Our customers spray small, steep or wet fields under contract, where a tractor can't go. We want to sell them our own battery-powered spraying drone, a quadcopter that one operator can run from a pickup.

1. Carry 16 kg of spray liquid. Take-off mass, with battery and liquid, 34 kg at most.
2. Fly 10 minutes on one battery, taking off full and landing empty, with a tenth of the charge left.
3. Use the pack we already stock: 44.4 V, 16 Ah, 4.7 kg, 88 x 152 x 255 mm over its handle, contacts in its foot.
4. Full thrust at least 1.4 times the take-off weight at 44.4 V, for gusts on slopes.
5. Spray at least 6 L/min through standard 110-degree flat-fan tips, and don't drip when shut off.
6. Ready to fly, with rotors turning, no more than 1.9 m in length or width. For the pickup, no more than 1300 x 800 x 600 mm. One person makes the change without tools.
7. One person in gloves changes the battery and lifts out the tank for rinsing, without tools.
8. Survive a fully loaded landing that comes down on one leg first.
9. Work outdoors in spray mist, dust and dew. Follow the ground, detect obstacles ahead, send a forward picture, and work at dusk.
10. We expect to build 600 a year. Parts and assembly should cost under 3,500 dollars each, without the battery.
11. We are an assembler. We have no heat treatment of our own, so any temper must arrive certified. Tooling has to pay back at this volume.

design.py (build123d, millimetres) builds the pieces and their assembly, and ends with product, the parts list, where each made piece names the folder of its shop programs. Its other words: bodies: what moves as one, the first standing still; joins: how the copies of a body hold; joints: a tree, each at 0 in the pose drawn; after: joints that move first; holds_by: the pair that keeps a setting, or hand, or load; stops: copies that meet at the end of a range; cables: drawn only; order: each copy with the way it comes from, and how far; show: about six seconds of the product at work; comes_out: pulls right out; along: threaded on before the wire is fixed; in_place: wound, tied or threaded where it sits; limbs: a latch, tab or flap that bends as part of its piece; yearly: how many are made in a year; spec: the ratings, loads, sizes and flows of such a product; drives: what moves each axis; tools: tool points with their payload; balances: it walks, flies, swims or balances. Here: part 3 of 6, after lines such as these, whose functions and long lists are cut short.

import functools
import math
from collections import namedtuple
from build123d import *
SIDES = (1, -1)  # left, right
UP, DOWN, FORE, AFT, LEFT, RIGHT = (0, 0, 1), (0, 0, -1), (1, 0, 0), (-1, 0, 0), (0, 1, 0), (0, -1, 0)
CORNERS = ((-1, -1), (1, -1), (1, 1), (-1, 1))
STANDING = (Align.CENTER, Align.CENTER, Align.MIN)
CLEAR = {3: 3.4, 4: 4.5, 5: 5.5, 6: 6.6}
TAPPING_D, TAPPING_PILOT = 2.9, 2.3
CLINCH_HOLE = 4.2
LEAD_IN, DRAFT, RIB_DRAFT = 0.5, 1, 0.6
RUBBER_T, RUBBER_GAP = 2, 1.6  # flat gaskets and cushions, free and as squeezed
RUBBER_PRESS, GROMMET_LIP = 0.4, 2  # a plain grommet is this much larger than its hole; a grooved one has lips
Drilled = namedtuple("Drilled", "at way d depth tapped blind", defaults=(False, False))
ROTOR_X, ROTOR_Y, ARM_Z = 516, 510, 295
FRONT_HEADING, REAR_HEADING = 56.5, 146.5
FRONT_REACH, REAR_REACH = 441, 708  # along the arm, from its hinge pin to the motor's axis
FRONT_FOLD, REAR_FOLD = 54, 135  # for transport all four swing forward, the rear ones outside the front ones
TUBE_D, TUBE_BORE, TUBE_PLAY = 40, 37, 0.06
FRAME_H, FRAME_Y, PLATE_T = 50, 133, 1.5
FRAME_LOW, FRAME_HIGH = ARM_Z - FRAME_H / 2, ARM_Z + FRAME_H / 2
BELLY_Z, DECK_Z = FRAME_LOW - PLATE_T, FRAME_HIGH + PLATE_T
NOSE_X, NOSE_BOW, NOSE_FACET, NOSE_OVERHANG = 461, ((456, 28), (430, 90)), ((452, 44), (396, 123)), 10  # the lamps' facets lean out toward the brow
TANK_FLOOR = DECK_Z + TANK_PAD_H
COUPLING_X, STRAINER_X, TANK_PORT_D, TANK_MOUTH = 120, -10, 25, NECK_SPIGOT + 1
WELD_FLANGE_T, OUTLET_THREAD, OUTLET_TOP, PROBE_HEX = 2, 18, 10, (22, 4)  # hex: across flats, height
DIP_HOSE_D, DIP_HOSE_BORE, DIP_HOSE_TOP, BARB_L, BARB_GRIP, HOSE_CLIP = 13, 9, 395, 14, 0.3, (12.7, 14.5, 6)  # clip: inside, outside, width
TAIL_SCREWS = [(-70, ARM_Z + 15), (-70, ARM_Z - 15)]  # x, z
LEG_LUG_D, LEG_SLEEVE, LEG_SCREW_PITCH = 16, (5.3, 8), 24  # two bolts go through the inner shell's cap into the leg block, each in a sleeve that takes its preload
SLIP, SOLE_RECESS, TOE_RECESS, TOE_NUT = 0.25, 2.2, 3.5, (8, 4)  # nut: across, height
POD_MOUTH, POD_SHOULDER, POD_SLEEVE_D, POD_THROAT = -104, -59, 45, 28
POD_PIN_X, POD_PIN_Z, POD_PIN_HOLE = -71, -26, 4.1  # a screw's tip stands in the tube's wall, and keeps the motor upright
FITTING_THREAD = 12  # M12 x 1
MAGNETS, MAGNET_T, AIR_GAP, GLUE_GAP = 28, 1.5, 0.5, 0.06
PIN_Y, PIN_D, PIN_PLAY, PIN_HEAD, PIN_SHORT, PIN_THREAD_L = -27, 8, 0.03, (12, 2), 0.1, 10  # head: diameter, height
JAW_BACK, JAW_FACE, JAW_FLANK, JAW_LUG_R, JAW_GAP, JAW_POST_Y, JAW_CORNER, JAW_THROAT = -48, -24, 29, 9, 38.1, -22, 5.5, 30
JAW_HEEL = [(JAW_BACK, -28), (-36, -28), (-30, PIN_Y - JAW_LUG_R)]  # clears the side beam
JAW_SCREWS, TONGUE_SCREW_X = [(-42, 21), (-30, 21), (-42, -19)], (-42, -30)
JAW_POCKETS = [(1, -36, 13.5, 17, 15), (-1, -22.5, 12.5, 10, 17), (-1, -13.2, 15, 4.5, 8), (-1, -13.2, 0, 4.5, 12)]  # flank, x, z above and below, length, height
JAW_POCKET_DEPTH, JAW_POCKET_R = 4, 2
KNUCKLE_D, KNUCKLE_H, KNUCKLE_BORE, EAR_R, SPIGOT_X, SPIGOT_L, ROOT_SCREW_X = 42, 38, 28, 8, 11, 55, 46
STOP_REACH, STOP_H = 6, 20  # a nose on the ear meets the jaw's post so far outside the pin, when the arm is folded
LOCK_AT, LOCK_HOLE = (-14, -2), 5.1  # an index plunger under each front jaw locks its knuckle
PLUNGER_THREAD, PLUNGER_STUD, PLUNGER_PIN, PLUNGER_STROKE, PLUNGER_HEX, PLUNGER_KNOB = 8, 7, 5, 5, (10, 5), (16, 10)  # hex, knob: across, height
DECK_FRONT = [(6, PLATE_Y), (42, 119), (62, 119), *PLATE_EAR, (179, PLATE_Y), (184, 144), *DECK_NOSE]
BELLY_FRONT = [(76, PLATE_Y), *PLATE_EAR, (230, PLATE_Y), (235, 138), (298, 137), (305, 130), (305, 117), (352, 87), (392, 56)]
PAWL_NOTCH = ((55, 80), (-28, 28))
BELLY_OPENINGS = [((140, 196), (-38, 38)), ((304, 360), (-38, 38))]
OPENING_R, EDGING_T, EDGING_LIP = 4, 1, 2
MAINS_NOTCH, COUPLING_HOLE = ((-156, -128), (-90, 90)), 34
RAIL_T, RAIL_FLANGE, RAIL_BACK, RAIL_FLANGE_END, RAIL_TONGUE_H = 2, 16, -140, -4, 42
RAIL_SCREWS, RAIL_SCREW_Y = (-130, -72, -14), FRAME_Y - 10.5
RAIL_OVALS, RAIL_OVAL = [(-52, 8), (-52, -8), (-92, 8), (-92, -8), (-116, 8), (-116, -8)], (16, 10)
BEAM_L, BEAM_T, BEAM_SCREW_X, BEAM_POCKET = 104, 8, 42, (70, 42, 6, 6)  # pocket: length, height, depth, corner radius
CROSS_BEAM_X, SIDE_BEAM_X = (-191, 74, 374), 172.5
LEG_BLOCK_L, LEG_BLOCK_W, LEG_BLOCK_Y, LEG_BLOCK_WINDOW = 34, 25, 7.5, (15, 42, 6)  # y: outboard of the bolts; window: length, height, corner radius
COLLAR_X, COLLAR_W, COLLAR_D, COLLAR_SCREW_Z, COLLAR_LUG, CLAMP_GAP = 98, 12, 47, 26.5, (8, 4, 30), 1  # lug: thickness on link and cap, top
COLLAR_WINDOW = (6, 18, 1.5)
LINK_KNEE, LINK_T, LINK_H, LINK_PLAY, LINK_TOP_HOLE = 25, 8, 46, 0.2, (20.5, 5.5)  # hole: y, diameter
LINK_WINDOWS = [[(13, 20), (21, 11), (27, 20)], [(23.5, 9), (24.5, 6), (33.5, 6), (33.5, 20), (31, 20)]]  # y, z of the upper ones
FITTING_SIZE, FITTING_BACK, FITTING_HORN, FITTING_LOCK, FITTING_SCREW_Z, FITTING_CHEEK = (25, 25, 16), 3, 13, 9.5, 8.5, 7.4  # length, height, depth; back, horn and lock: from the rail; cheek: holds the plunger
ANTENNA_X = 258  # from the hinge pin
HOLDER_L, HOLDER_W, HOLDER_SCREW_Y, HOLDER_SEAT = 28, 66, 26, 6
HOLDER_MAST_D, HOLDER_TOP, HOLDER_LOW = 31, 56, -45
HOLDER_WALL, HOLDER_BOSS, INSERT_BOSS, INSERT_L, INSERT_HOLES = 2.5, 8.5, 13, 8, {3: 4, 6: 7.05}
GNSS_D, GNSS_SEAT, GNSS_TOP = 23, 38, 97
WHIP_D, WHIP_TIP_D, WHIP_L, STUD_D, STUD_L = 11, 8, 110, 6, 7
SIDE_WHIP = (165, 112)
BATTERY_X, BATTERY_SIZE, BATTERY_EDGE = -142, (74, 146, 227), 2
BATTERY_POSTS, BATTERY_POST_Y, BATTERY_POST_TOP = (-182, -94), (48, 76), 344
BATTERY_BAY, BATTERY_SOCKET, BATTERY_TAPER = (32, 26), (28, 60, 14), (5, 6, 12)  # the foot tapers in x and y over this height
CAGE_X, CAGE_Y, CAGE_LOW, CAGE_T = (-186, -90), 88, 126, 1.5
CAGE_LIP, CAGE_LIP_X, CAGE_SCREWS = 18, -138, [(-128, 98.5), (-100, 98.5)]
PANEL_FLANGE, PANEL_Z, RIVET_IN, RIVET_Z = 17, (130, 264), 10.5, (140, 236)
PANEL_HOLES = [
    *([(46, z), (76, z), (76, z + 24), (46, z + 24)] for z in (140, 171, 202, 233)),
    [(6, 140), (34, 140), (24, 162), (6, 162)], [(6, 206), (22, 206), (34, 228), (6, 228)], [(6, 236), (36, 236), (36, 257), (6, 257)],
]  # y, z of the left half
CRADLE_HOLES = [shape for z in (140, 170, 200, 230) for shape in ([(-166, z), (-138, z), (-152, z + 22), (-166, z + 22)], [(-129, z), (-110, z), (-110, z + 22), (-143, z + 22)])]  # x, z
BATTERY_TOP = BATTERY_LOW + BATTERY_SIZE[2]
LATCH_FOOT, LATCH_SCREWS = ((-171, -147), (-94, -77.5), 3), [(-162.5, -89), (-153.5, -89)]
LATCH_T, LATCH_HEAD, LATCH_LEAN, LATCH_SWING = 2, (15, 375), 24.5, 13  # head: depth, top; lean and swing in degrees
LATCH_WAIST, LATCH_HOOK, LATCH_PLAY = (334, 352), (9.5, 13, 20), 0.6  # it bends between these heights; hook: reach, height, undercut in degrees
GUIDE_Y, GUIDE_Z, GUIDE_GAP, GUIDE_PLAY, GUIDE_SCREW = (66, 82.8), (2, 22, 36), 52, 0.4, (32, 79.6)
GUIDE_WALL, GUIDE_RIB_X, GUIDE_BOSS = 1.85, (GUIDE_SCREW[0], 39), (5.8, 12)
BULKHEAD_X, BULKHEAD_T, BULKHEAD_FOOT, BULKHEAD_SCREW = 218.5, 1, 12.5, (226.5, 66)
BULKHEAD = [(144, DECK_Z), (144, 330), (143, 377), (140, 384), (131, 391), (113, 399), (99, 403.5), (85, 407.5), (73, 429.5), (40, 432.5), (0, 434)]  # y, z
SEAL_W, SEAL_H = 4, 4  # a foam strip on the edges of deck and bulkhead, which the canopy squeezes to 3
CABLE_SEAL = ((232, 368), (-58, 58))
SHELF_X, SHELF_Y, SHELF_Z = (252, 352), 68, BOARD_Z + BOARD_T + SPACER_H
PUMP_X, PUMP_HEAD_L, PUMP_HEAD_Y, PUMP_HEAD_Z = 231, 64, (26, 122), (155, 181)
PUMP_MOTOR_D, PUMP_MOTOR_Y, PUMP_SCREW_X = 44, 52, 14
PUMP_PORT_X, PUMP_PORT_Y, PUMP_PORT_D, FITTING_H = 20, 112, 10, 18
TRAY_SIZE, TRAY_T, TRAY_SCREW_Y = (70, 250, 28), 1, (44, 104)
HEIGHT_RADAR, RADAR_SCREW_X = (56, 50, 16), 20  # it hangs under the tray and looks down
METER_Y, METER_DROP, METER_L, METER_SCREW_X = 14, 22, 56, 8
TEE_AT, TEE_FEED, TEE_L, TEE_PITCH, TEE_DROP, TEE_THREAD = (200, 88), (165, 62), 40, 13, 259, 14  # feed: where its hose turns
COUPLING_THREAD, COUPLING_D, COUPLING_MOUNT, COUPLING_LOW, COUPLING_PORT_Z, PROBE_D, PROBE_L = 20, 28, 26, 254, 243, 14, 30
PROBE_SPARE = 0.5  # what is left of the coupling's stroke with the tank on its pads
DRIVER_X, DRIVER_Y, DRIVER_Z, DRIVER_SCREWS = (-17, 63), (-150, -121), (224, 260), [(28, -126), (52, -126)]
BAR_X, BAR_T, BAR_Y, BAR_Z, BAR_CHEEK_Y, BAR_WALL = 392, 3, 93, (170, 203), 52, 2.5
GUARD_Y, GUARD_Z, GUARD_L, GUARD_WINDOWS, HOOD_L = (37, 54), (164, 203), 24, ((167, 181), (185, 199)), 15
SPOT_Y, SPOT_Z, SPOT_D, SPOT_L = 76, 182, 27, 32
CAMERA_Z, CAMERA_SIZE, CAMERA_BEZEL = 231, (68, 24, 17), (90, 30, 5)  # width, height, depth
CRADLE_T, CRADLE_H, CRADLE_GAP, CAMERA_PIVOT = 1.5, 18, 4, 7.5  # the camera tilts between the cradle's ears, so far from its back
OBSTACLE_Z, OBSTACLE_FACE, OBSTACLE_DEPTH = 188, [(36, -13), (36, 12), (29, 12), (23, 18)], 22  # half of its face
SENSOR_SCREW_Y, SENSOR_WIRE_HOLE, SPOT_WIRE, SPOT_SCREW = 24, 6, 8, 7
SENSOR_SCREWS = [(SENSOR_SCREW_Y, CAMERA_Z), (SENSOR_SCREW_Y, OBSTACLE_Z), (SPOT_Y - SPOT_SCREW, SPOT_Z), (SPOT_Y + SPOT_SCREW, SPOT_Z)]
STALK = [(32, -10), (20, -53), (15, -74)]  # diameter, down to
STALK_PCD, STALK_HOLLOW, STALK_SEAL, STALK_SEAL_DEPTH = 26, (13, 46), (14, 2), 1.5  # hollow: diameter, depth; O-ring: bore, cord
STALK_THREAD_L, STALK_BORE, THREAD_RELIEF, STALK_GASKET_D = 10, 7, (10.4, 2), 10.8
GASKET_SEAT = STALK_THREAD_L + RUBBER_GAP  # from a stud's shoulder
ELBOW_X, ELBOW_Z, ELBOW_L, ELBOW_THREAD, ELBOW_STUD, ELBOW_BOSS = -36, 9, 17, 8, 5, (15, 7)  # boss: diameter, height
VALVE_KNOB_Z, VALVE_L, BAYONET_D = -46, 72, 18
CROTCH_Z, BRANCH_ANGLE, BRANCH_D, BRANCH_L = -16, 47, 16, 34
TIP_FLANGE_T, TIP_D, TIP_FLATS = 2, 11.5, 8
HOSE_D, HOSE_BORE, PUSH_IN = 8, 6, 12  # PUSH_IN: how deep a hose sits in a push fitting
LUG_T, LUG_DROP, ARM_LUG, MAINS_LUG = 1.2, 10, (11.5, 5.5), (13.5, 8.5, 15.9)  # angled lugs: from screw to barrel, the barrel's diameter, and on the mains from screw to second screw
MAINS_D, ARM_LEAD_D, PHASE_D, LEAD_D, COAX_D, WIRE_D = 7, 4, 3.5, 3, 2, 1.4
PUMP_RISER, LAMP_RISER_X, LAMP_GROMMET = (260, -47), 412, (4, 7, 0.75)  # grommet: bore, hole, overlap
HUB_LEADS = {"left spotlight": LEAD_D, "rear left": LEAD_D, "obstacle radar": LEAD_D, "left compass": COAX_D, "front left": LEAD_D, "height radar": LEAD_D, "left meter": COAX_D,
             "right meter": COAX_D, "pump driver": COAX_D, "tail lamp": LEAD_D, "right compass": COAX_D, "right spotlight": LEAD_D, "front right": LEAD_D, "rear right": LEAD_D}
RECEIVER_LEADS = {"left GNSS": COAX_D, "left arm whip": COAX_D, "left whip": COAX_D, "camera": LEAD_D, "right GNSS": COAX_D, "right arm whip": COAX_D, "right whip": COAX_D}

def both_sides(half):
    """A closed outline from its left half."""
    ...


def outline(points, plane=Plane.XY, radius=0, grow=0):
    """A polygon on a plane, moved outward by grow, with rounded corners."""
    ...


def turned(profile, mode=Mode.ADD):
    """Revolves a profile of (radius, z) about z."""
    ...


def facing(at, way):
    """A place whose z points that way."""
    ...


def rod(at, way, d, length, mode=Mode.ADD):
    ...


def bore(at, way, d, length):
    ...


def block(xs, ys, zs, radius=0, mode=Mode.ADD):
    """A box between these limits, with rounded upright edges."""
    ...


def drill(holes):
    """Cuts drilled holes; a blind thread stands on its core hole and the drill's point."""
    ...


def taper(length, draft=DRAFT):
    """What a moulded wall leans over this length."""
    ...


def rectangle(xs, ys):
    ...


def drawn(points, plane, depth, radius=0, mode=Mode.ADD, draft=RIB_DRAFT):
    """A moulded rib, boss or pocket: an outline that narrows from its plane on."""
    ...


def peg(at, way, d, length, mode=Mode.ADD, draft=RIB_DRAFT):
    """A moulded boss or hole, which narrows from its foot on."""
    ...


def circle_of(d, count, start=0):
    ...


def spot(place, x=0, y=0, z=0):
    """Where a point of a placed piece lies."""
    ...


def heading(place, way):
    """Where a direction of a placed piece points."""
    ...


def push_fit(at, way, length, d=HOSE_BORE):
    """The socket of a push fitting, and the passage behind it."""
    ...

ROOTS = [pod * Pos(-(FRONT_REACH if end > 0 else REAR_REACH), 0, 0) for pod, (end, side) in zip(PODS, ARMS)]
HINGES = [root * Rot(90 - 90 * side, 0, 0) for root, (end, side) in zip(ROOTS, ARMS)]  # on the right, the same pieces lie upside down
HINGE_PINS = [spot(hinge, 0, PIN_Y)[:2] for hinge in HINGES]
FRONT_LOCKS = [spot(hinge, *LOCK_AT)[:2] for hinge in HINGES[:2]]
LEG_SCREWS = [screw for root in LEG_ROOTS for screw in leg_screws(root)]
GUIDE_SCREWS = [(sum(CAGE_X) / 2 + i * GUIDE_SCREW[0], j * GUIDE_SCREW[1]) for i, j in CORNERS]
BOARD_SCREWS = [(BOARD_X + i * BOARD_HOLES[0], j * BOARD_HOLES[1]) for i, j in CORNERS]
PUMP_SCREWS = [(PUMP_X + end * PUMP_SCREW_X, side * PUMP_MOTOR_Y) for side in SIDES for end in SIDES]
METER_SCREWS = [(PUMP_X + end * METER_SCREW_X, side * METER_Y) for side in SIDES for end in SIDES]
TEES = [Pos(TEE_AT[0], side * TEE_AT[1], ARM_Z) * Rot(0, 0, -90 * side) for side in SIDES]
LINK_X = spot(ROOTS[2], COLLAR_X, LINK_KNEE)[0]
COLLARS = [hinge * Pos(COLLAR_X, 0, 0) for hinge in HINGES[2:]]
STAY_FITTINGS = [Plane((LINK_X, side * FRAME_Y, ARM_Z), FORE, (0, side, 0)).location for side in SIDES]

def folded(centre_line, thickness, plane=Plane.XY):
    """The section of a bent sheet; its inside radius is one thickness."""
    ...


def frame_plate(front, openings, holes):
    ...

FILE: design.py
def make_belly_plate():
    return frame_plate(BELLY_FRONT, [*BELLY_OPENINGS, MAINS_NOTCH, PAWL_NOTCH], [
        (COUPLING_MOUNT, [(COUPLING_X, 0)]),
        (TEE_THREAD + 0.5, [spot(tee)[:2] for tee in TEES]),
        (CLEAR[6], both_sides([SIDE_WHIP])),
        (PLUNGER_THREAD + 0.5, FRONT_LOCKS),
        (CLEAR[5], LEG_SCREWS),
        (CLEAR[4], PUMP_SCREWS + HINGE_PINS),
        (CLINCH_HOLE, both_sides(CAGE_SCREWS)),
        (CLEAR[3], METER_SCREWS + DRIVER_SCREWS),
    ])


def jaw_holes():
    top = FRAME_H / 2
    return [
        *(Drilled((x, y, edge * top), (0, 0, -edge), 4, 10, True, True) for x, y in JAW_SCREWS for edge in SIDES),
        *(Drilled((*LOCK_AT, edge * top), (0, 0, -edge), PLUNGER_THREAD, top - JAW_GAP / 2, True) for edge in SIDES),
        *(Drilled((x, JAW_FLANK, 0), RIGHT, 4, 9, True, True) for x in TONGUE_SCREW_X),
    ]


def jaw_mouth(stock=0):
    """The room between the jaw's cheeks, and the throat through which the leads come."""
    half, front = JAW_GAP / 2 - stock, 4 * JAW_LUG_R
    with BuildPart() as mouth:
        block((stock - JAW_LUG_R, front), (-FRAME_H, FRAME_H), (-half, half))
        extrude(outline([(JAW_POST_Y + stock, -half), (FRAME_H, -half), (FRAME_H, half), (JAW_POST_Y + stock, half)], Plane.YZ.offset(front), JAW_CORNER), JAW_FACE + stock - front)
        rod((JAW_BACK, 0, 0), FORE, JAW_THROAT, -JAW_BACK)
        with Locations(facing((JAW_FACE - 2, 0, 0), FORE)):
            Cone(JAW_THROAT / 2, JAW_THROAT / 2 + 3, 3, align=STANDING)
    return mouth.part


def jaw_casting(stock=0):
    with BuildPart() as jaw:
        with BuildSketch():
            with BuildLine():
                lug = CenterArc((0, PIN_Y), JAW_LUG_R, -90, 120)
                Polyline(lug @ 1, (JAW_FACE, JAW_FLANK), (JAW_BACK, JAW_FLANK), *JAW_HEEL, lug @ 0)
            make_face()
        extrude(amount=FRAME_H / 2, both=True)
        add(jaw_mouth(stock), mode=Mode.SUBTRACT)
        for flank, x, z, length, height in JAW_POCKETS:
            with BuildSketch(Plane.XZ.offset(-JAW_FLANK if flank > 0 else JAW_LUG_R - PIN_Y)):
                with Locations(both_sides([(x, z)])):
                    RectangleRounded(length, height, JAW_POCKET_R)
            extrude(amount=JAW_POCKET_DEPTH, both=True, mode=Mode.SUBTRACT)
    return jaw.part


def make_arm_jaw():
    with BuildPart() as jaw:
        add(jaw_casting())
        bore((0, PIN_Y, FRAME_H / 2), DOWN, PIN_D, FRAME_H)
        drill(jaw_holes())
    return jaw.part


def knuckle_casting(fold, stock=0):
    """A ring with two flats, the ear for the pin with its stop, and the spigot on which the tube is bonded."""
    nose = [Vector(0, PIN_Y) + Vector(corner).rotate(Axis.Z, fold) for corner in ((-JAW_LUG_R, 2 - STOP_REACH), (-JAW_LUG_R, -STOP_REACH), (0, 0.5 - EAR_R), (0, 0), (0.5 - EAR_R, 0))]
    with BuildPart() as knuckle:
        rod((JAW_FACE - stock, 0, 0), FORE, KNUCKLE_D, SPIGOT_X - JAW_FACE + stock)
        with BuildSketch():
            with Locations((0, PIN_Y)):
                Circle(EAR_R)
                Rectangle(2 * EAR_R, -PIN_Y, align=(Align.CENTER, Align.MIN))
        extrude(amount=KNUCKLE_D / 2, both=True)
        Box(4 * TUBE_D, 4 * TUBE_D, KNUCKLE_H + 2 * stock, mode=Mode.INTERSECT)
        extrude(outline([(p.X, p.Y) for p in nose]), STOP_H / 2, both=True)
        rod((SPIGOT_X, 0, 0), FORE, TUBE_BORE - 2 * GLUE_GAP + 2 * stock, SPIGOT_L)
        if not stock:
            chamfer(knuckle.edges().group_by(Axis.X)[-1], LEAD_IN)
        bore((JAW_FACE - stock, 0, 0), FORE, KNUCKLE_BORE, 2 * SPIGOT_L)
        with Locations(facing((JAW_FACE + 2, 0, 0), AFT)):
            Cone(KNUCKLE_BORE / 2, KNUCKLE_BORE / 2 + 3, 3, align=STANDING, mode=Mode.SUBTRACT)
    return knuckle.part


def knuckle_holes(locked):
    spigot, flat = TUBE_BORE / 2 - GLUE_GAP, KNUCKLE_H / 2
    return [*(Drilled((ROOT_SCREW_X, 0, edge * spigot), (0, 0, -edge), 4, spigot + 0.5 - KNUCKLE_BORE / 2, True) for edge in SIDES),
            *(Drilled((*LOCK_AT, edge * flat), (0, 0, -edge), LOCK_HOLE, flat + 2 - KNUCKLE_BORE / 2) for edge in SIDES if locked)]


def arm_knuckle(fold, locked):
    with BuildPart() as knuckle:
        add(knuckle_casting(fold))
        bore((0, PIN_Y, KNUCKLE_H / 2), DOWN, PIN_D, KNUCKLE_H)
        drill(knuckle_holes(locked))
    return knuckle.part


def make_front_arm_knuckle():
    return arm_knuckle(FRONT_FOLD, True)


def make_rear_arm_knuckle():
    return arm_knuckle(REAR_FOLD, False)


def hinge_pin_profile():
    """(radius, z) from the tip up; the head lies on z = 0, the deck."""
    shank, tip, (head, height) = (PIN_D - PIN_PLAY) / 2, PIN_SHORT - PLATE_T - FRAME_H, PIN_HEAD
    return [(shank - LEAD_IN, tip), (shank, tip + LEAD_IN), (shank, 0), (head / 2, 0), (head / 2, height)]


def make_hinge_pin():
    profile = hinge_pin_profile()
    with BuildPart() as pin:
        turned([(0, profile[0][1]), *profile, (0, profile[-1][1])])
        drill([Drilled((0, 0, profile[0][1]), UP, 4, PIN_THREAD_L, True, True)])
    return pin.part


def plunger_body():
    """An index plunger's shoulder lies on z = 0, and its spring pushes the pin toward -z."""
    with BuildPart() as body:
        with BuildSketch():
            RegularPolygon(PLUNGER_HEX[0] / 2, 6, major_radius=False)
        extrude(amount=PLUNGER_HEX[1])
        rod((0, 0, 0), DOWN, PLUNGER_THREAD, PLUNGER_STUD)
        bore((0, 0, -PLUNGER_STUD), UP, PLUNGER_PIN + 0.06, PLUNGER_STUD + PLUNGER_HEX[1])
    return body.part


def plunger_pin():
    pin, tip, knob, low = PLUNGER_PIN / 2, -PLUNGER_STUD - PLUNGER_STROKE, PLUNGER_KNOB[0] / 2, PLUNGER_HEX[1]
    top = low + PLUNGER_KNOB[1]
    with BuildPart() as plunger:
        turned([(0, tip), (pin - LEAD_IN, tip), (pin, tip + LEAD_IN), (pin, low), (knob - 2, low), (knob - 2, low + 2), (knob, low + 4), (knob, top - 1), (knob - 1, top), (0, top)])
    return plunger.part


def beam_holes():
    return [Drilled((end * BEAM_SCREW_X, 0, edge * FRAME_H / 2), (0, 0, -edge), 4, 10, True, True) for edge in SIDES for end in SIDES]


def make_frame_beam():
    length, height, depth, corner = BEAM_POCKET
    with BuildPart() as beam:
        Box(BEAM_L, BEAM_T, FRAME_H)
        with BuildSketch(Plane.XZ.offset(-BEAM_T / 2)):
            RectangleRounded(length, height, corner)
        extrude(amount=depth, mode=Mode.SUBTRACT)
        drill(beam_holes())
    return beam.part


def make_side_rail():
    """A channel, drawn as the left one about z = 0; its web bends in behind the rear arm and is screwed to that arm's jaw."""
    root, web, flange = Pos(0, 0, -ARM_Z) * ROOTS[2], FRAME_Y - RAIL_T / 2, (FRAME_H - RAIL_T) / 2
    tip = spot(root, JAW_BACK, JAW_FLANK + RAIL_T / 2)[:2]
    knee = (tip[0] + (web - tip[1]) / math.tan(math.radians(REAR_HEADING)), web)
    with BuildPart() as rail:
        lip = FRAME_Y - RAIL_FLANGE
        extrude(folded([(lip, flange), (web, flange), (web, -flange), (lip, -flange)], RAIL_T, Plane.YZ.offset(RAIL_BACK)), RAIL_FLANGE_END - RAIL_BACK, dir=FORE)
        extrude(folded([(RAIL_FLANGE_END, web), knee, tip], RAIL_T), RAIL_TONGUE_H / 2, both=True)
        with BuildSketch(Plane.XZ.offset(-FRAME_Y)):
            with Locations(RAIL_OVALS):
                SlotOverall(*RAIL_OVAL)
            with Locations([(x, z - ARM_Z) for x, z in TAIL_SCREWS]):
                Circle(CLINCH_HOLE / 2)
            with Locations([(LINK_X + x, z) for x, z in stay_fitting_screws()]):
                Circle(CLEAR[4] / 2)
        extrude(amount=RAIL_T, mode=Mode.SUBTRACT)
        for x in RAIL_SCREWS:
            bore((x, RAIL_SCREW_Y, -FRAME_H / 2), UP, CLINCH_HOLE, FRAME_H)
        for x in TONGUE_SCREW_X:
            bore(spot(root, x, JAW_FLANK - 1), heading(root, LEFT), CLEAR[4] + 0.3, RAIL_T + 2)
    return rail.part


def leg_block_holes():
    return [Drilled((end * LEG_SCREW_PITCH / 2, -LEG_BLOCK_Y, edge * FRAME_H / 2), (0, 0, -edge), d, depth, True, True) for edge, d, depth in ((1, 4, 10), (-1, 5, 16)) for end in SIDES]


def make_leg_block():
    """It stands between the plates over a leg, and hands the leg's moment to both of them."""
    with BuildPart() as leg_block:
        Box(LEG_BLOCK_L, LEG_BLOCK_W, FRAME_H)
        with BuildSketch(Plane.XZ):
            RectangleRounded(*LEG_BLOCK_WINDOW)
        extrude(amount=LEG_BLOCK_W, both=True, mode=Mode.SUBTRACT)
        drill(leg_block_holes())
    return leg_block.part


def bulkhead_outline(x, grow=0):
    return outline([*BULKHEAD, *((-y, z) for y, z in BULKHEAD[-2::-1])], Plane.YZ.offset(x), grow=grow)


def make_bulkhead():
    x, z = BULKHEAD_X + BULKHEAD_T / 2, DECK_Z + BULKHEAD_T / 2
    with BuildPart() as wall:
        extrude(folded([(x, BULKHEAD[-1][1]), (x, z), (BULKHEAD_X + BULKHEAD_FOOT, z)], BULKHEAD_T, Plane.XZ), 2 * FRAME_Y, both=True)
        extrude(bulkhead_outline(0), NOSE_X, mode=Mode.INTERSECT)
        for x, y in both_sides([BULKHEAD_SCREW]):
            bore((x, y, DECK_Z), UP, CLEAR[3], BULKHEAD_T)
        for hinge in HINGES[:2]:
            bore((*spot(hinge, *JAW_SCREWS[0])[:2], DECK_Z), UP, 2 * CLEAR[4], BULKHEAD_T)
    return wall.part


def make_bulkhead_seal():
    back = BULKHEAD_X + (BULKHEAD_T - SEAL_W) / 2
    with BuildPart() as seal:
        extrude(bulkhead_outline(back, SEAL_H), SEAL_W)
        extrude(bulkhead_outline(back), SEAL_W, mode=Mode.SUBTRACT)
        split(bisect_by=Plane.XY.offset(DECK_Z))
    return seal.part


def make_deck_seal():
    rim, plane = both_sides(DECK_FRONT), Plane.XY.offset(DECK_Z - SEAL_W)
    with BuildPart() as seal:
        extrude(outline(rim, plane, 3 + SEAL_H, SEAL_H), SEAL_W)
        extrude(outline(rim, plane, 3), SEAL_W, mode=Mode.SUBTRACT)
        split(bisect_by=Plane.YZ.offset(BULKHEAD_X - SEAL_W))
    return seal.part


def make_cable_seal():
    """Closed-cell foam over the deck's cable slots; it grips each lead and keeps it off the slots' edges."""
    with BuildPart() as seal:
        block(*CABLE_SEAL, (0, RUBBER_T), OPENING_R)
        for name, d in (HUB_LEADS | RECEIVER_LEADS).items():
            bore((*up_to_socket(name)[0][:2], 0), UP, d, RUBBER_T)
        for terminals, lug, d in ((ARM_TERMINALS, ARM_LUG, ARM_LEAD_D), (MAINS_TERMINALS, MAINS_LUG, MAINS_D)):
            for terminal in terminals:
                bore((*spot(terminal, lug[0])[:2], 0), UP, d, RUBBER_T)
        for pole in SIDES:
            bore((PUMP_RISER[0] + pole * LEAD_D, PUMP_RISER[1], 0), UP, LEAD_D, RUBBER_T)
    return seal.part


def make_avionics_shelf():
    with BuildPart() as shelf:
        block(SHELF_X, (-SHELF_Y, SHELF_Y), (0, PLATE_T), 6)
        for x, y in BOARD_SCREWS:
            bore((x, y, 0), UP, CLEAR[3], PLATE_T)
    return shelf.part


# ---------------------------------------------------------------- arms


def arm_tube(reach, holes):
    """Roll-wrapped carbon tube with ground ends; x from the hinge pin."""
    radius, end = (TUBE_D - TUBE_PLAY) / 2, reach + POD_SHOULDER
    with BuildPart() as tube:
        rod((SPIGOT_X, 0, 0), FORE, 2 * radius, end - SPIGOT_X)
        chamfer(tube.edges().filter_by(GeomType.CIRCLE), LEAD_IN)
        bore((SPIGOT_X, 0, 0), FORE, TUBE_BORE, end - SPIGOT_X)
        for x, d in holes:
            bore((x, 0, -TUBE_D), UP, d, 2 * TUBE_D)
        for x in (ROOT_SCREW_X, reach + POD_PIN_X):
            bore((x, 0, 0), DOWN, POD_PIN_HOLE, TUBE_D)
    return tube.part


def make_front_arm_tube():
    return arm_tube(FRONT_REACH, [])


def make_rear_arm_tube():
    return arm_tube(REAR_REACH, [(ANTENNA_X, 5)])


def collar_half(lug):
    """Half a clamp ring on the tube, on the +y side of an upright split."""
    half = COLLAR_W / 2
    with BuildPart() as collar:
        rod((-half, 0, 0), FORE, COLLAR_D, COLLAR_W)
        block((-half, half), (0, lug), (-COLLAR_LUG[2], COLLAR_LUG[2]))
        split(bisect_by=Plane((0, CLAMP_GAP / 2, 0), z_dir=LEFT))
        bore((-half, 0, 0), FORE, TUBE_D, COLLAR_W)
    return collar.part


def link_face(end):
    """The link's outer (1) or inner face in plan: square to the tube, and from the knee on square to the rail."""
    fitting, x = COLLARS[0].inverse() * STAY_FITTINGS[0], end * COLLAR_W / 2
    tip, way = Vector(spot(fitting, -end * LINK_T / 2, 0, FITTING_BACK + 2 * LINK_PLAY)), Vector(heading(fitting, UP))
    return [(x, COLLAR_LUG[1]), (x, tip.Y + way.Y * (x - tip.X) / way.X), (tip.X, tip.Y)]


def link_casting():
    with BuildPart() as link:
        extrude(outline([*link_face(1), *link_face(-1)[::-1]]), LINK_H / 2, both=True)
        bore((-COLLAR_D, 0, 0), FORE, TUBE_D + 2, 2 * COLLAR_D)
        add(collar_half(COLLAR_LUG[0]))
        for window in LINK_WINDOWS:
            for edge in SIDES:
                extrude(outline([(y, edge * z) for y, z in window], Plane.YZ, 1), COLLAR_D, both=True, mode=Mode.SUBTRACT)
    return link.part


def link_holes():
    fitting = COLLARS[0].inverse() * STAY_FITTINGS[0]
    return [
        Drilled(spot(fitting, -LINK_T / 2, 0, FITTING_LOCK), heading(fitting, FORE), LOCK_HOLE, LINK_T + 1),
        *(Drilled((0, CLAMP_GAP / 2, edge * COLLAR_SCREW_Z), LEFT, 3, COLLAR_LUG[0] - CLAMP_GAP / 2, True) for edge in SIDES),
        *(Drilled((0, LINK_TOP_HOLE[0], edge * LINK_H / 2), (0, 0, -edge), LINK_TOP_HOLE[1], 4) for edge in SIDES),
    ]


def make_stay_link():
    with BuildPart() as link:
        add(link_casting())
        drill(link_holes())
    return link.part


def make_stay_collar():
    with BuildPart() as collar:
        add(collar_half(COLLAR_LUG[1]))
        with BuildSketch(Plane.XZ):
            RectangleRounded(*COLLAR_WINDOW)
            with GridLocations(0, 2 * COLLAR_SCREW_Z, 1, 2):
                Circle(CLEAR[3] / 2)
        extrude(amount=-COLLAR_D, mode=Mode.SUBTRACT)
    return collar.part


def stay_fitting_back():
    return -LINK_T / 2 - LINK_PLAY - FITTING_CHEEK


def stay_fitting_screws():
    return [*both_sides([(stay_fitting_back() + FITTING_CHEEK / 2, FITTING_SCREW_Z)]), (stay_fitting_back() + FITTING_SIZE[0] - 4.5, 0)]


def stay_fitting_holes():
    return [Drilled((stay_fitting_back(), 0, FITTING_LOCK), FORE, PLUNGER_THREAD, FITTING_CHEEK, True),
            *(Drilled((x, y, 0), UP, 4, FITTING_SIZE[2] if y else FITTING_HORN, True) for x, y in stay_fitting_screws())]


def make_stay_fitting():
    """It lies on z = 0, the rail's web, with the link's slot about x = 0; y is upright on the aircraft."""
    (length, height, depth), back, slot = FITTING_SIZE, stay_fitting_back(), LINK_T / 2 + LINK_PLAY
    with BuildPart() as fitting:
        block((back, back + length), (-height / 2, height / 2), (0, depth))
        block((-slot, slot), (-height, height), (FITTING_BACK, depth), mode=Mode.SUBTRACT)
        block((0, length), (-height, height), (FITTING_HORN, depth), mode=Mode.SUBTRACT)
        chamfer(fitting.edges().filter_by(Axis.Y).filter_by_position(Axis.X, -LINK_T, LINK_T).filter_by_position(Axis.Z, FITTING_LOCK, depth), LEAD_IN)
        drill(stay_fitting_holes())
    return fitting.part


def holder_body(rows, inset=0):
    """A faceted half clamp through level rectangles (z, length, width)."""
    with BuildPart() as half:
        loft([outline([(i * (length / 2 - inset), j * (width / 2 - 1.1 * inset)) for i, j in CORNERS], Plane.XY.offset(z), 5 - inset) for z, length, width in rows], ruled=True)
    return half.part


def holder_rows(way):
    """The mast's (1) or the whip holder's (-1) rows, from the split on."""
    rim, tip = (5, (GNSS_SEAT, HOLDER_L - 8, HOLDER_L)) if way > 0 else (7, (HOLDER_LOW, 16, 16))
    return [(way * CLAMP_GAP / 2, HOLDER_L, HOLDER_W), (way * rim, HOLDER_L - 2 * taper(rim), HOLDER_W - 2 * taper(rim)), tip]

def holder_room(way):
    """What is cored out from the tube's side, round the bosses of the screws and the antenna's insert."""
    split_z, out, floor = way * CLAMP_GAP / 2, (0, 0, way), GNSS_SEAT - HOLDER_WALL if way > 0 else HOLDER_LOW + 2 * HOLDER_WALL
    with BuildPart() as room:
        add(holder_body(holder_rows(way), HOLDER_WALL))
        if way > 0:
            peg((0, 0, CLAMP_GAP), UP, HOLDER_MAST_D + 1 - 2 * HOLDER_WALL, HOLDER_TOP, draft=DRAFT)
        split(bisect_by=Plane((0, 0, floor), z_dir=(0, 0, -way)))
        for side in SIDES:
            boss = rectangle((-HOLDER_BOSS / 2, HOLDER_BOSS / 2), (side * (HOLDER_SCREW_Y - HOLDER_BOSS / 2), side * HOLDER_W))
            drawn(boss, Plane.XY.offset(floor), split_z - floor, HOLDER_BOSS / 2 - 1, Mode.SUBTRACT)
            peg((0, side * HOLDER_SCREW_Y, split_z), out, *((CLEAR[3] + 0.1, HOLDER_SEAT - split_z) if way > 0 else (INSERT_HOLES[3], INSERT_L + 3)))
        if way > 0:
            peg((0, 0, GNSS_SEAT), DOWN, INSERT_BOSS, INSERT_L, Mode.SUBTRACT)
        else:
            drawn(rectangle((-HOLDER_L, HOLDER_L), (-INSERT_BOSS / 2, INSERT_BOSS / 2)), Plane.XY.offset(HOLDER_LOW), INSERT_L, mode=Mode.SUBTRACT)
        peg((0, 0, (GNSS_SEAT if way > 0 else HOLDER_LOW) - way * INSERT_L), out, INSERT_HOLES[STUD_D], INSERT_L)
        rod((-2 * HOLDER_L, 0, 0), FORE, TUBE_D - TUBE_PLAY, 4 * HOLDER_L)
    return room.part


def make_antenna_mast():
    with BuildPart() as mast:
        peg((0, 0, CLAMP_GAP), UP, HOLDER_MAST_D + 1, HOLDER_TOP - CLAMP_GAP, draft=DRAFT)
        chamfer(mast.edges().group_by(Axis.Z)[-1], 1.5)
        add(holder_body(holder_rows(1)))
        add(holder_room(1), mode=Mode.SUBTRACT)
        peg((0, 0, HOLDER_TOP), DOWN, GNSS_D + 4 * SLIP, HOLDER_TOP - GNSS_SEAT, Mode.SUBTRACT, DRAFT)
        for side in SIDES:
            peg((0, side * HOLDER_SCREW_Y, GNSS_SEAT), DOWN, 6.9, GNSS_SEAT - HOLDER_SEAT, Mode.SUBTRACT)
    return mast.part


def make_whip_holder():
    with BuildPart() as holder:
        add(holder_body(holder_rows(-1)))
        add(holder_room(-1), mode=Mode.SUBTRACT)
    return holder.part


# ---------------------------------------------------------------- battery cage


def make_cage_cradle():
    wall, low, high = CAGE_Y - CAGE_T / 2, CAGE_LOW + CAGE_T / 2, BELLY_Z - CAGE_T / 2
    half = [(CAGE_Y + CAGE_LIP, high), (wall, high), (wall, low)]
    with BuildPart() as cradle:
        extrude(folded([*half, *((-y, z) for y, z in half[::-1])], CAGE_T, Plane.YZ.offset(CAGE_X[0])), CAGE_X[1] - CAGE_X[0], dir=FORE)
        block((CAGE_X[0], CAGE_LIP_X), (-FRAME_Y, FRAME_Y), (PANEL_Z[1], BELLY_Z), mode=Mode.SUBTRACT)  # clears the rear legs
        for shape in CRADLE_HOLES:
            extrude(outline(shape, Plane.XZ, 3), FRAME_Y, both=True, mode=Mode.SUBTRACT)
        for x in (CAGE_X[0] + RIVET_IN, CAGE_X[1] - RIVET_IN):
            for z in RIVET_Z:
                bore((x, -CAGE_Y, z), LEFT, 3.2, 2 * CAGE_Y)
        for x, y in both_sides(CAGE_SCREWS):
            bore((x, y, BELLY_Z), DOWN, CLEAR[3] + 0.4, CAGE_T)
        for side in SIDES:
            bore((BATTERY_X, side * BATTERY_SOCKET[1] / 3, CAGE_LOW), UP, CLEAR[3] + 0.4, CAGE_T)
        for x, y in GUIDE_SCREWS:
            bore((x, y, CAGE_LOW), UP, CLEAR[3], CAGE_T)
    return cradle.part


def make_cage_panel():
    """Its outer face lies at x = 0, and its flanges point to +x."""
    side_y, face = CAGE_Y - 1.5 * CAGE_T, CAGE_T / 2
    with BuildPart() as panel:
        extrude(folded(both_sides([(PANEL_FLANGE, side_y), (face, side_y)]), CAGE_T, Plane.XY.offset(PANEL_Z[0])), PANEL_Z[1] - PANEL_Z[0], dir=UP)
        for shape in PANEL_HOLES:
            for side in SIDES:
                extrude(outline([(side * y, z) for y, z in shape], Plane.YZ, 3), CAGE_T, mode=Mode.SUBTRACT)
        for z in RIVET_Z:
            bore((RIVET_IN, -CAGE_Y, z), LEFT, 3.2, 2 * CAGE_Y)
    return panel.part


def latch_block(corners, start=0, width=LATCH_FOOT[0][1] - LATCH_FOOT[0][0]):
    """A convex profile of (distance out from the lever's inner face, z), across part of the leaning lever's width and drafted from that face."""
    (back, _), (_, face), foot = LATCH_FOOT
    ConvexPolyhedron([(back + taper(z - DECK_Z - foot, LATCH_LEAN) + start + width / 2 + end * (width / 2 - taper(abs(out))), face - out, z) for out, z in corners for end in SIDES])


def latch_head(wall):
    """The box on the lever's end, or with a wall the room in it."""
    (back, front), (depth, top), floor = LATCH_FOOT[0], LATCH_HEAD, latch_catch(0) + wall
    with BuildPart() as head:
        latch_block([(0, floor), (depth - wall, floor + taper(depth)), (depth - wall, top - 3 - wall), (LATCH_T, top - wall), (0, top - wall)], wall, front - back - 2 * wall)
    return head.part


def latch_catch(out):
    """The z of the hook's undercut face, which lies square to the line from the lever's root, so that no pull on the battery opens it."""
    return BATTERY_TOP + LATCH_PLAY + taper(out - LATCH_FOOT[1][1] - BATTERY_SIZE[1] / 2 + BATTERY_EDGE, LATCH_HOOK[2])


def latch_moulding():
    """A leaning lever on a gusseted foot. Its ramped hook springs over the battery's lid, under the handle, and a finger on its head frees it."""
    xs, ys, foot = LATCH_FOOT
    width, toe, base, hook = xs[1] - xs[0], ys[1] - ys[0], DECK_Z + foot, latch_catch(0)
    (reach, rise, _), depth, (root, neck) = LATCH_HOOK, LATCH_HEAD[0], LATCH_WAIST
    tip = latch_catch(-reach)
    with BuildPart() as latch:
        latch_block([(0, DECK_Z), (toe, DECK_Z), (toe, base - taper(toe, RIB_DRAFT)), (0, base)])
        latch_block(rectangle((0, LATCH_T), (DECK_Z, hook + 1)))
        add(latch_head(0))
        add(latch_head(LATCH_T), mode=Mode.SUBTRACT)
        latch_block([(0, hook), (-reach, tip), (-reach, tip + LATCH_T), (0, hook + LATCH_T)])
        for start in (0, width - LATCH_T):
            latch_block([(0, base - 1), (toe, base - 1), (LATCH_T, root), (0, root)], start, LATCH_T)
            latch_block([(0, neck), (depth, neck + 3), (depth, hook + 1), (0, hook + 1)], start, LATCH_T)
            latch_block([(0, hook + 1), (-reach, tip + 1), (-reach, tip + LATCH_T), (0, tip + rise)], start, LATCH_T)
    return latch.part


def make_battery_latch():
    with BuildPart() as latch:
        add(latch_moulding())
        for x, y in LATCH_SCREWS:
            bore((x, y, DECK_Z), UP, CLEAR[3], LATCH_FOOT[2])
    return latch.part


def guide_pilots():
    with BuildPart() as pilots:
        for end in SIDES:
            peg((end * GUIDE_SCREW[0], GUIDE_SCREW[1], 0), UP, TAPPING_PILOT + 0.1, GUIDE_BOSS[1] - 2)
    return pilots.part


def make_battery_guide():
    """Two corners with ramped ribs, on a strip, bring the battery's posts over its socket. The origin lies amid the cage's floor."""
    half, (base, straight, top), (front, back) = (CAGE_X[1] - CAGE_X[0]) / 2 - CAGE_T - SLIP, GUIDE_Z, GUIDE_Y
    seat, rim = BATTERY_POST_Y[1] + GUIDE_PLAY, GUIDE_WALL - taper(top, RIB_DRAFT)
    with BuildPart() as guide:
        drawn(rectangle((-half, half), GUIDE_Y), Plane.XY, top)
        drawn(rectangle((rim - half, half - rim), (0, back - rim)), Plane.XY.offset(top), base - top, 1.5, Mode.SUBTRACT)
        drawn(rectangle((-GUIDE_GAP / 2, GUIDE_GAP / 2), (front, 2 * back)), Plane.XY.offset(top), base - top, mode=Mode.SUBTRACT)
        for end in SIDES:
            peg((end * GUIDE_SCREW[0], GUIDE_SCREW[1], 0), UP, *GUIDE_BOSS)
            for x in GUIDE_RIB_X:
                loft([outline(rectangle((end * x - 1, end * x + 1), (y, back - 0.5)), Plane.XY.offset(z), grow=-taper(z, RIB_DRAFT))
                      for z, y in ((0, seat), (straight, seat), (top - 1, back - GUIDE_WALL - 0.5))], ruled=True)
        add(guide_pilots(), mode=Mode.SUBTRACT)
    return guide.part


# ---------------------------------------------------------------- under the belly


def make_pump_tray():
    length, width, height = TRAY_SIZE
    with BuildPart() as tray:
        for plane, across, along in ((Plane.XZ, length, width), (Plane.YZ, width, length)):
            wall = (across - TRAY_T) / 2
            extrude(folded([(-wall, height), (-wall, TRAY_T / 2), (wall, TRAY_T / 2), (wall, height)], TRAY_T, plane), along / 2 - 2.5 * TRAY_T, both=True)
        with BuildSketch():
            Circle(SENSOR_WIRE_HOLE)
            with Locations([*((0, side * y) for side in SIDES for y in TRAY_SCREW_Y), (RADAR_SCREW_X, 0), (-RADAR_SCREW_X, 0)]):
                Circle(CLEAR[3] / 2 + 0.2)
        extrude(amount=TRAY_T, mode=Mode.SUBTRACT)
    return tray.part


def make_sensor_bracket():
    """A plate that hangs from the belly between two cheeks, with windowed guards beside the radar and a braced hood over each spotlight."""
    back, pad, (low, top), (inner, outer) = BAR_X - BAR_T, CROSS_BEAM_X[2] - 8, BAR_Z, GUARD_Y
    plane, hood = Plane.YZ.offset(back), top - BAR_WALL

    def web(corners, y):
        ConvexPolyhedron([(x, y + face * (BAR_WALL / 2 - taper(abs(x - back), RIB_DRAFT)), z) for x, z in corners for face in SIDES])

    with BuildPart() as bracket:
        half = [(BAR_CHEEK_Y + 1, BELLY_Z), (BAR_CHEEK_Y + 1, top + 14), (BAR_CHEEK_Y + 16, top + 1), (BAR_Y - 5, top + 1), (BAR_Y + 1, top - 5), (BAR_Y + 1, low + 6), (BAR_Y - 5, low)]
        extrude(outline([*half, *((-y, z) for y, z in half[::-1])], plane), BAR_T)
        ConvexPolyhedron([(x, side * (BAR_CHEEK_Y + 0.5 - taper(back - x, RIB_DRAFT)), z) for x in (pad, back) for z in (BELLY_Z, bracket_seat(x)) for side in SIDES])
        for side in SIDES:
            cheek = side * (BAR_CHEEK_Y - BAR_WALL / 2)
            web([(pad, BELLY_Z - 1), (back, BELLY_Z - 1), (back, low + 4), (back - 8, top)], cheek)
            web([(BAR_X, BELLY_Z - 14), (BAR_X + 6, top + 14), (BAR_X + GUARD_L - 2, top - 1), (BAR_X, top - 1)], cheek)
            drawn(rectangle((side * inner, side * outer), GUARD_Z), plane, BAR_T + GUARD_L, 2)
            for zs in GUARD_WINDOWS:
                drawn(rectangle((side * (inner + 3.5), side * (outer - 3.5)), zs), plane.offset(BAR_T + GUARD_L), -GUARD_L, 2, Mode.SUBTRACT)
            shelf = [(outer - 2, top - 0.5), (BAR_Y - 5, top - 0.5), (BAR_Y, top - 5.5), (BAR_Y, SPOT_Z), (BAR_Y - BAR_WALL, SPOT_Z), (BAR_Y - BAR_WALL, hood - 4), (BAR_Y - 6, hood - 0.5), (outer - 2, hood - 0.5)]
            drawn([(side * y, z) for y, z in shelf], plane, BAR_T + HOOD_L)
            for y, z in SENSOR_SCREWS:
                bore((back, side * y, z), FORE, CLEAR[3], BAR_T)
            bore((back, side * SPOT_Y, SPOT_Z + SPOT_WIRE), FORE, SENSOR_WIRE_HOLE, BAR_T)
            bore((CROSS_BEAM_X[2], side * BEAM_SCREW_X, BELLY_Z), DOWN, CLEAR[4], BAR_T + 1)
        for z in (CAMERA_Z, OBSTACLE_Z):
            bore((back, 0, z), FORE, 2 * SENSOR_WIRE_HOLE, BAR_T)
    return bracket.part


def bracket_seat(x):
    """The z of the drafted underside of the bracket's top pad."""
    return BELLY_Z - BAR_T + taper(CROSS_BEAM_X[2] - x, RIB_DRAFT)


def make_camera_cradle():
    """Its back lies on z = 0; two screws through its ears clamp the camera at the tilt that is wanted."""
    ear, pivot = (CAMERA_SIZE[0] + CRADLE_T) / 2, CRADLE_T + CRADLE_GAP + CAMERA_PIVOT
    tip = pivot + CRADLE_H / 2 - 1
    with BuildPart() as cradle:
        extrude(folded([(-ear, tip), (-ear, CRADLE_T / 2), (ear, CRADLE_T / 2), (ear, tip)], CRADLE_T, Plane.XZ), CRADLE_H / 2, both=True)
        fillet(cradle.edges().filter_by(Axis.X).group_by(Axis.Z)[-1], CRADLE_H / 2 - 2)
        bore((-2 * ear, 0, pivot), FORE, CLEAR[3], 4 * ear)
        for x, d in ((0, SENSOR_WIRE_HOLE + 3), (SENSOR_SCREW_Y, CLINCH_HOLE), (-SENSOR_SCREW_Y, CLINCH_HOLE)):
            bore((x, 0, 0), UP, d, CRADLE_T)
    return cradle.part


# ---------------------------------------------------------------- spray line


def stalk_profile():
    """(radius, z) from the flange down to the stud, which starts with a thread relief."""
    (flange, flange_z), (body, body_z), (pipe, pipe_z) = ((d / 2, z) for d, z in STALK)
    stud, relief, width, low, c = FITTING_THREAD / 2, THREAD_RELIEF[0] / 2, THREAD_RELIEF[1], pipe_z - STALK_THREAD_L, 0.8
    return [(flange, 0), (flange, flange_z), (body, flange_z), (body, body_z + 1), (body - 1, body_z), (pipe, body_z), (pipe, pipe_z), (relief, pipe_z), (relief, pipe_z - width),
            (stud, pipe_z - width), (stud, low + c), (stud - c, low)]


def stalk_holes():
    return [Drilled((x, y, 0), DOWN, CLEAR[3], -STALK[0][1]) for x, y in circle_of(STALK_PCD, 4, 45)]


def make_nozzle_stalk():
    profile = stalk_profile()
    with BuildPart() as stalk:
        turned([(STALK_BORE / 2, 0), *profile, (STALK_BORE / 2, profile[-1][1])])
        bore((0, 0, 0), DOWN, *STALK_HOLLOW)
        bore((0, 0, 0), DOWN, STALK_SEAL[0] + 2 * STALK_SEAL[1], STALK_SEAL_DEPTH)
        drill(stalk_holes())
    return stalk.part


def make_hose_elbow():
    with BuildPart() as elbow:
        with BuildSketch():
            RegularPolygon(7, 6, major_radius=False, rotation=30)
        extrude(amount=3)
        rod((0, 0, 0), DOWN, ELBOW_THREAD, ELBOW_STUD)
        Cylinder(6.5, ELBOW_Z + 6, align=STANDING)
        rod((0, 0, ELBOW_Z), AFT, 11.5, ELBOW_L)
        bore((0, 0, -ELBOW_STUD), UP, HOSE_BORE - 0.5, ELBOW_STUD + ELBOW_Z + 3)
        push_fit((-ELBOW_L, 0, ELBOW_Z), FORE, ELBOW_L, HOSE_BORE - 1)
    return elbow.part


def make_drip_valve():
    """A diaphragm check valve; its ribbed spring cap points to +x."""
    with BuildPart() as valve:
        turned([(0, 0), (9, 0), (9, -11), (7.5, -11), (7.5, -22), (9.5, -22), (9.5, -60), (BAYONET_D / 2, -60), (BAYONET_D / 2, -VALVE_L), (0, -VALVE_L)])
        block((0, 14), (-3, 3), (-8, -1), 1)
        block((-11, 11), (-13, 13), (-22, -19), 2)
        block((-2, 2), (-11.5, 11.5), (VALVE_KNOB_Z, -22))
        rod((-10.5, 0, VALVE_KNOB_Z), FORE, 16, 24)
        with Locations(facing((13, 0, VALVE_KNOB_Z), FORE)):
            Cylinder(14.5, 15, align=STANDING)
            Cylinder(8, 31, align=STANDING)
        for turn in range(0, 180, 45):
            extrude(outline(both_sides([(15, 16.5), (29, 16.5), (43, 9.5)]), Plane(Pos(0, 0, VALVE_KNOB_Z) * Rot(turn, 0, 0))), 1.2, both=True)
        bore((0, 0, 0), DOWN, FITTING_THREAD, GASKET_SEAT)
        bore((0, 0, 0), DOWN, STALK_BORE, VALVE_L)
    return valve.part


def branch_places():
    """The mouths of the Y branch; z points out of them."""
    return [Pos(0, 0, CROTCH_Z) * Rot(180 + side * BRANCH_ANGLE, 0, 0) * Pos(0, 0, BRANCH_L) for side in SIDES]


def make_y_branch():
    with BuildPart() as branch:
        turned([(0, 9), (13, 9), (14.5, 7.5), (14.5, -7), (10, -9), (9, CROTCH_Z - 3), (0, CROTCH_Z - 3)])
        block((-1.5, 1.5), (-19, 19), (-9, 4), 1)
        for mouth in branch_places():
            rod((0, 0, CROTCH_Z), heading(mouth, UP), BRANCH_D, BRANCH_L)
        for mouth in branch_places():
            bore((0, 0, CROTCH_Z), heading(mouth, UP), HOSE_BORE, BRANCH_L)
        bore((0, 0, 0), UP, BAYONET_D, 9)
        bore((0, 0, 0), DOWN, STALK_BORE, 3 - CROTCH_Z)
    return branch.part


def tip_section(z, play=0):
    """The flats that key a tip in its cap."""
    with BuildSketch(Plane.XY.offset(z)) as section:
        Circle((TIP_D + play) / 2)
        Rectangle(2 * TIP_D, TIP_FLATS + play, mode=Mode.INTERSECT)
    return section.sketch


def make_nozzle_cap():
    """z from the branch's mouth."""
    shoulder = RUBBER_GAP + TIP_FLANGE_T
    with BuildPart() as cap:
        turned([(0, -9), (14, -9), (14, 3), (11.5, 4), (11.5, 11), (0, 11)])
        extrude(outline([(-19, -8), (19, -8), (20, 5), (11, 9), (-11, 9), (-20, 5)], Plane.YZ), 1.5, both=True)
        bore((0, 0, shoulder), DOWN, BRANCH_D, 20)
        extrude(tip_section(0, 0.3), 20, mode=Mode.SUBTRACT)
    return cap.part


def make_spray_tip():
    with BuildPart() as tip:
        turned([(3, 0), (7.5, 0), (7.5, TIP_FLANGE_T), (TIP_D / 2, TIP_FLANGE_T), (TIP_D / 2, 11), (3.5, 14), (0.7, 14), (0.7, 11), (3, 8)])
        for side in SIDES:
            block((-TIP_D, TIP_D), (side * TIP_FLATS / 2, side * TIP_D), (TIP_FLANGE_T, 14), mode=Mode.SUBTRACT)
        extrude(outline([(0, 12), (1, 14.5), (-1, 14.5)], Plane.YZ), TIP_D, both=True, mode=Mode.SUBTRACT)  # spreads the fan across the plane of the Y
    return tip.part


def make_pump():
    """Its origin lies on the aircraft's centre line, and its inlet is the port at +x; the two pumps face opposite ways."""
    with BuildPart() as pump:
        block((-PUMP_HEAD_L / 2, PUMP_HEAD_L / 2), PUMP_HEAD_Y, PUMP_HEAD_Z, 3)
        block((-PUMP_HEAD_L / 2 + 2, PUMP_HEAD_L / 2 - 2), (PUMP_HEAD_Y[0] + 1, PUMP_PORT_Y - 14), (PUMP_HEAD_Z[1], PUMP_HEAD_Z[1] + 22), 22)  # eccentric case
        rod((0, PUMP_MOTOR_Y, BELLY_Z), DOWN, PUMP_MOTOR_D, BELLY_Z - PUMP_HEAD_Z[1])
        drill(pump_threads())
    return pump.part


def pump_threads():
    return [
        *(Drilled((end * PUMP_SCREW_X, PUMP_MOTOR_Y, BELLY_Z), DOWN, 4, 8) for end in SIDES),
        *(Drilled((end * PUMP_PORT_X, PUMP_PORT_Y, PUMP_HEAD_Z[1]), DOWN, PUMP_PORT_D, 10) for end in SIDES),
        *(Drilled((0, y, PUMP_HEAD_Z[0]), UP, 3, 9) for y in TRAY_SCREW_Y),
    ]


def make_hose_fitting():
    with BuildPart() as fitting:
        turned([(0, -8), (PUMP_PORT_D / 2, -8), (PUMP_PORT_D / 2, 0), (5.5, 0), (5.5, 9), (7, 9), (7, FITTING_H - 2), (5.5, FITTING_H), (0, FITTING_H)])
        with BuildSketch():
            RegularPolygon(7, 6, major_radius=False)
        extrude(amount=7)
        push_fit((0, 0, FITTING_H), DOWN, 2 * FITTING_H)
    return fitting.part


def back_threads(x):
    """Two M3 holes in the mounting face of a bought unit, which lies on z = 0."""
    return [Drilled((end * x, 0, 0), UP, 3, 8) for end in SIDES]


def make_flow_meter():
    with BuildPart() as meter:
        block((-14, 14), (-12, 12), (0, METER_DROP + 9), 4)
        rod((-METER_L / 2, 0, METER_DROP), FORE, 14, METER_L)
        for end in SIDES:
            push_fit((end * METER_L / 2, 0, METER_DROP), (-end, 0, 0), METER_L / 2)
        drill(back_threads(METER_SCREW_X))
    return meter.part


def make_hose_tee():
    """Two push fittings that point to +x, over a threaded stem."""
    with BuildPart() as body:
        rod((0, 0, 8), DOWN, TEE_THREAD + 5, ARM_Z - FRAME_LOW + 8)
        rod((0, 0, 0), DOWN, TEE_THREAD, ARM_Z - TEE_DROP)
        with BuildSketch(Plane.YZ.offset(-HOSE_BORE)):
            SlotCenterToCenter(TEE_PITCH, 14)
        extrude(amount=TEE_L / 2 + HOSE_BORE)
        for side in SIDES:
            push_fit((TEE_L / 2, side * TEE_PITCH / 2, 0), AFT, (TEE_L + HOSE_BORE) / 2)
        bore((0, -TEE_PITCH / 2, 0), LEFT, HOSE_BORE - 1, TEE_PITCH)
        push_fit((0, 0, TEE_DROP - ARM_Z), UP, ARM_Z - TEE_DROP + 3, HOSE_BORE - 0.5)
    return body.part


def make_suction_tee():
    shoulder = COUPLING_LOW - COUPLING_PORT_Z
    with BuildPart() as body:
        rod((-TEE_L / 2, 0, 0), FORE, 14, TEE_L)
        rod((0, 0, 8), DOWN, FITTING_THREAD + 5, shoulder + 8)
        rod((0, 0, 0), DOWN, FITTING_THREAD, shoulder + STUD_L)
        for end in SIDES:
            push_fit((end * TEE_L / 2, 0, 0), (-end, 0, 0), TEE_L / 2)
        bore((0, 0, 4), DOWN, HOSE_D, 2 * TEE_L)
    return body.part


def make_coupling_socket():
    """It stands in a rubber grommet, and follows the probe; side loads go into the well."""
    shoulder, top, seat = FRAME_LOW + GROMMET_LIP, TANK_FLOOR - WELD_FLANGE_T - PROBE_HEX[1] - PROBE_SPARE, TANK_FLOOR - PROBE_L - PROBE_SPARE
    with BuildPart() as socket:
        turned([(5, COUPLING_LOW), (COUPLING_THREAD / 2, COUPLING_LOW), (COUPLING_THREAD / 2, shoulder), (COUPLING_D / 2, shoulder), (COUPLING_D / 2, top), (PROBE_D / 2 + 4, top),
                (PROBE_D / 2 + 0.1, top - 5), (PROBE_D / 2 + 0.1, seat), (5, seat)])
        bore((0, 0, COUPLING_LOW), UP, FITTING_THREAD, STALK_THREAD_L)
    return socket.part


def barb(z):
    """(radius, z) of a hose barb that stands on this height, up its outside and in to its bore."""
    r = DIP_HOSE_BORE / 2
    return [(r, z), (r, z + BARB_L - 5), (r + BARB_GRIP, z + BARB_L - 5), (r - BARB_GRIP, z + BARB_L), (r - 1, z + BARB_L)]


def make_outlet_boss():
    inside, spigot = OUTLET_THREAD / 2, TANK_PORT_D / 2 - 0.1
    with BuildPart() as boss:
        turned([(inside, -WELD_FLANGE_T), (spigot + 5, -WELD_FLANGE_T), (spigot + 5, 0), (spigot, 0), (spigot, OUTLET_TOP), (inside, OUTLET_TOP)])
    return boss.part
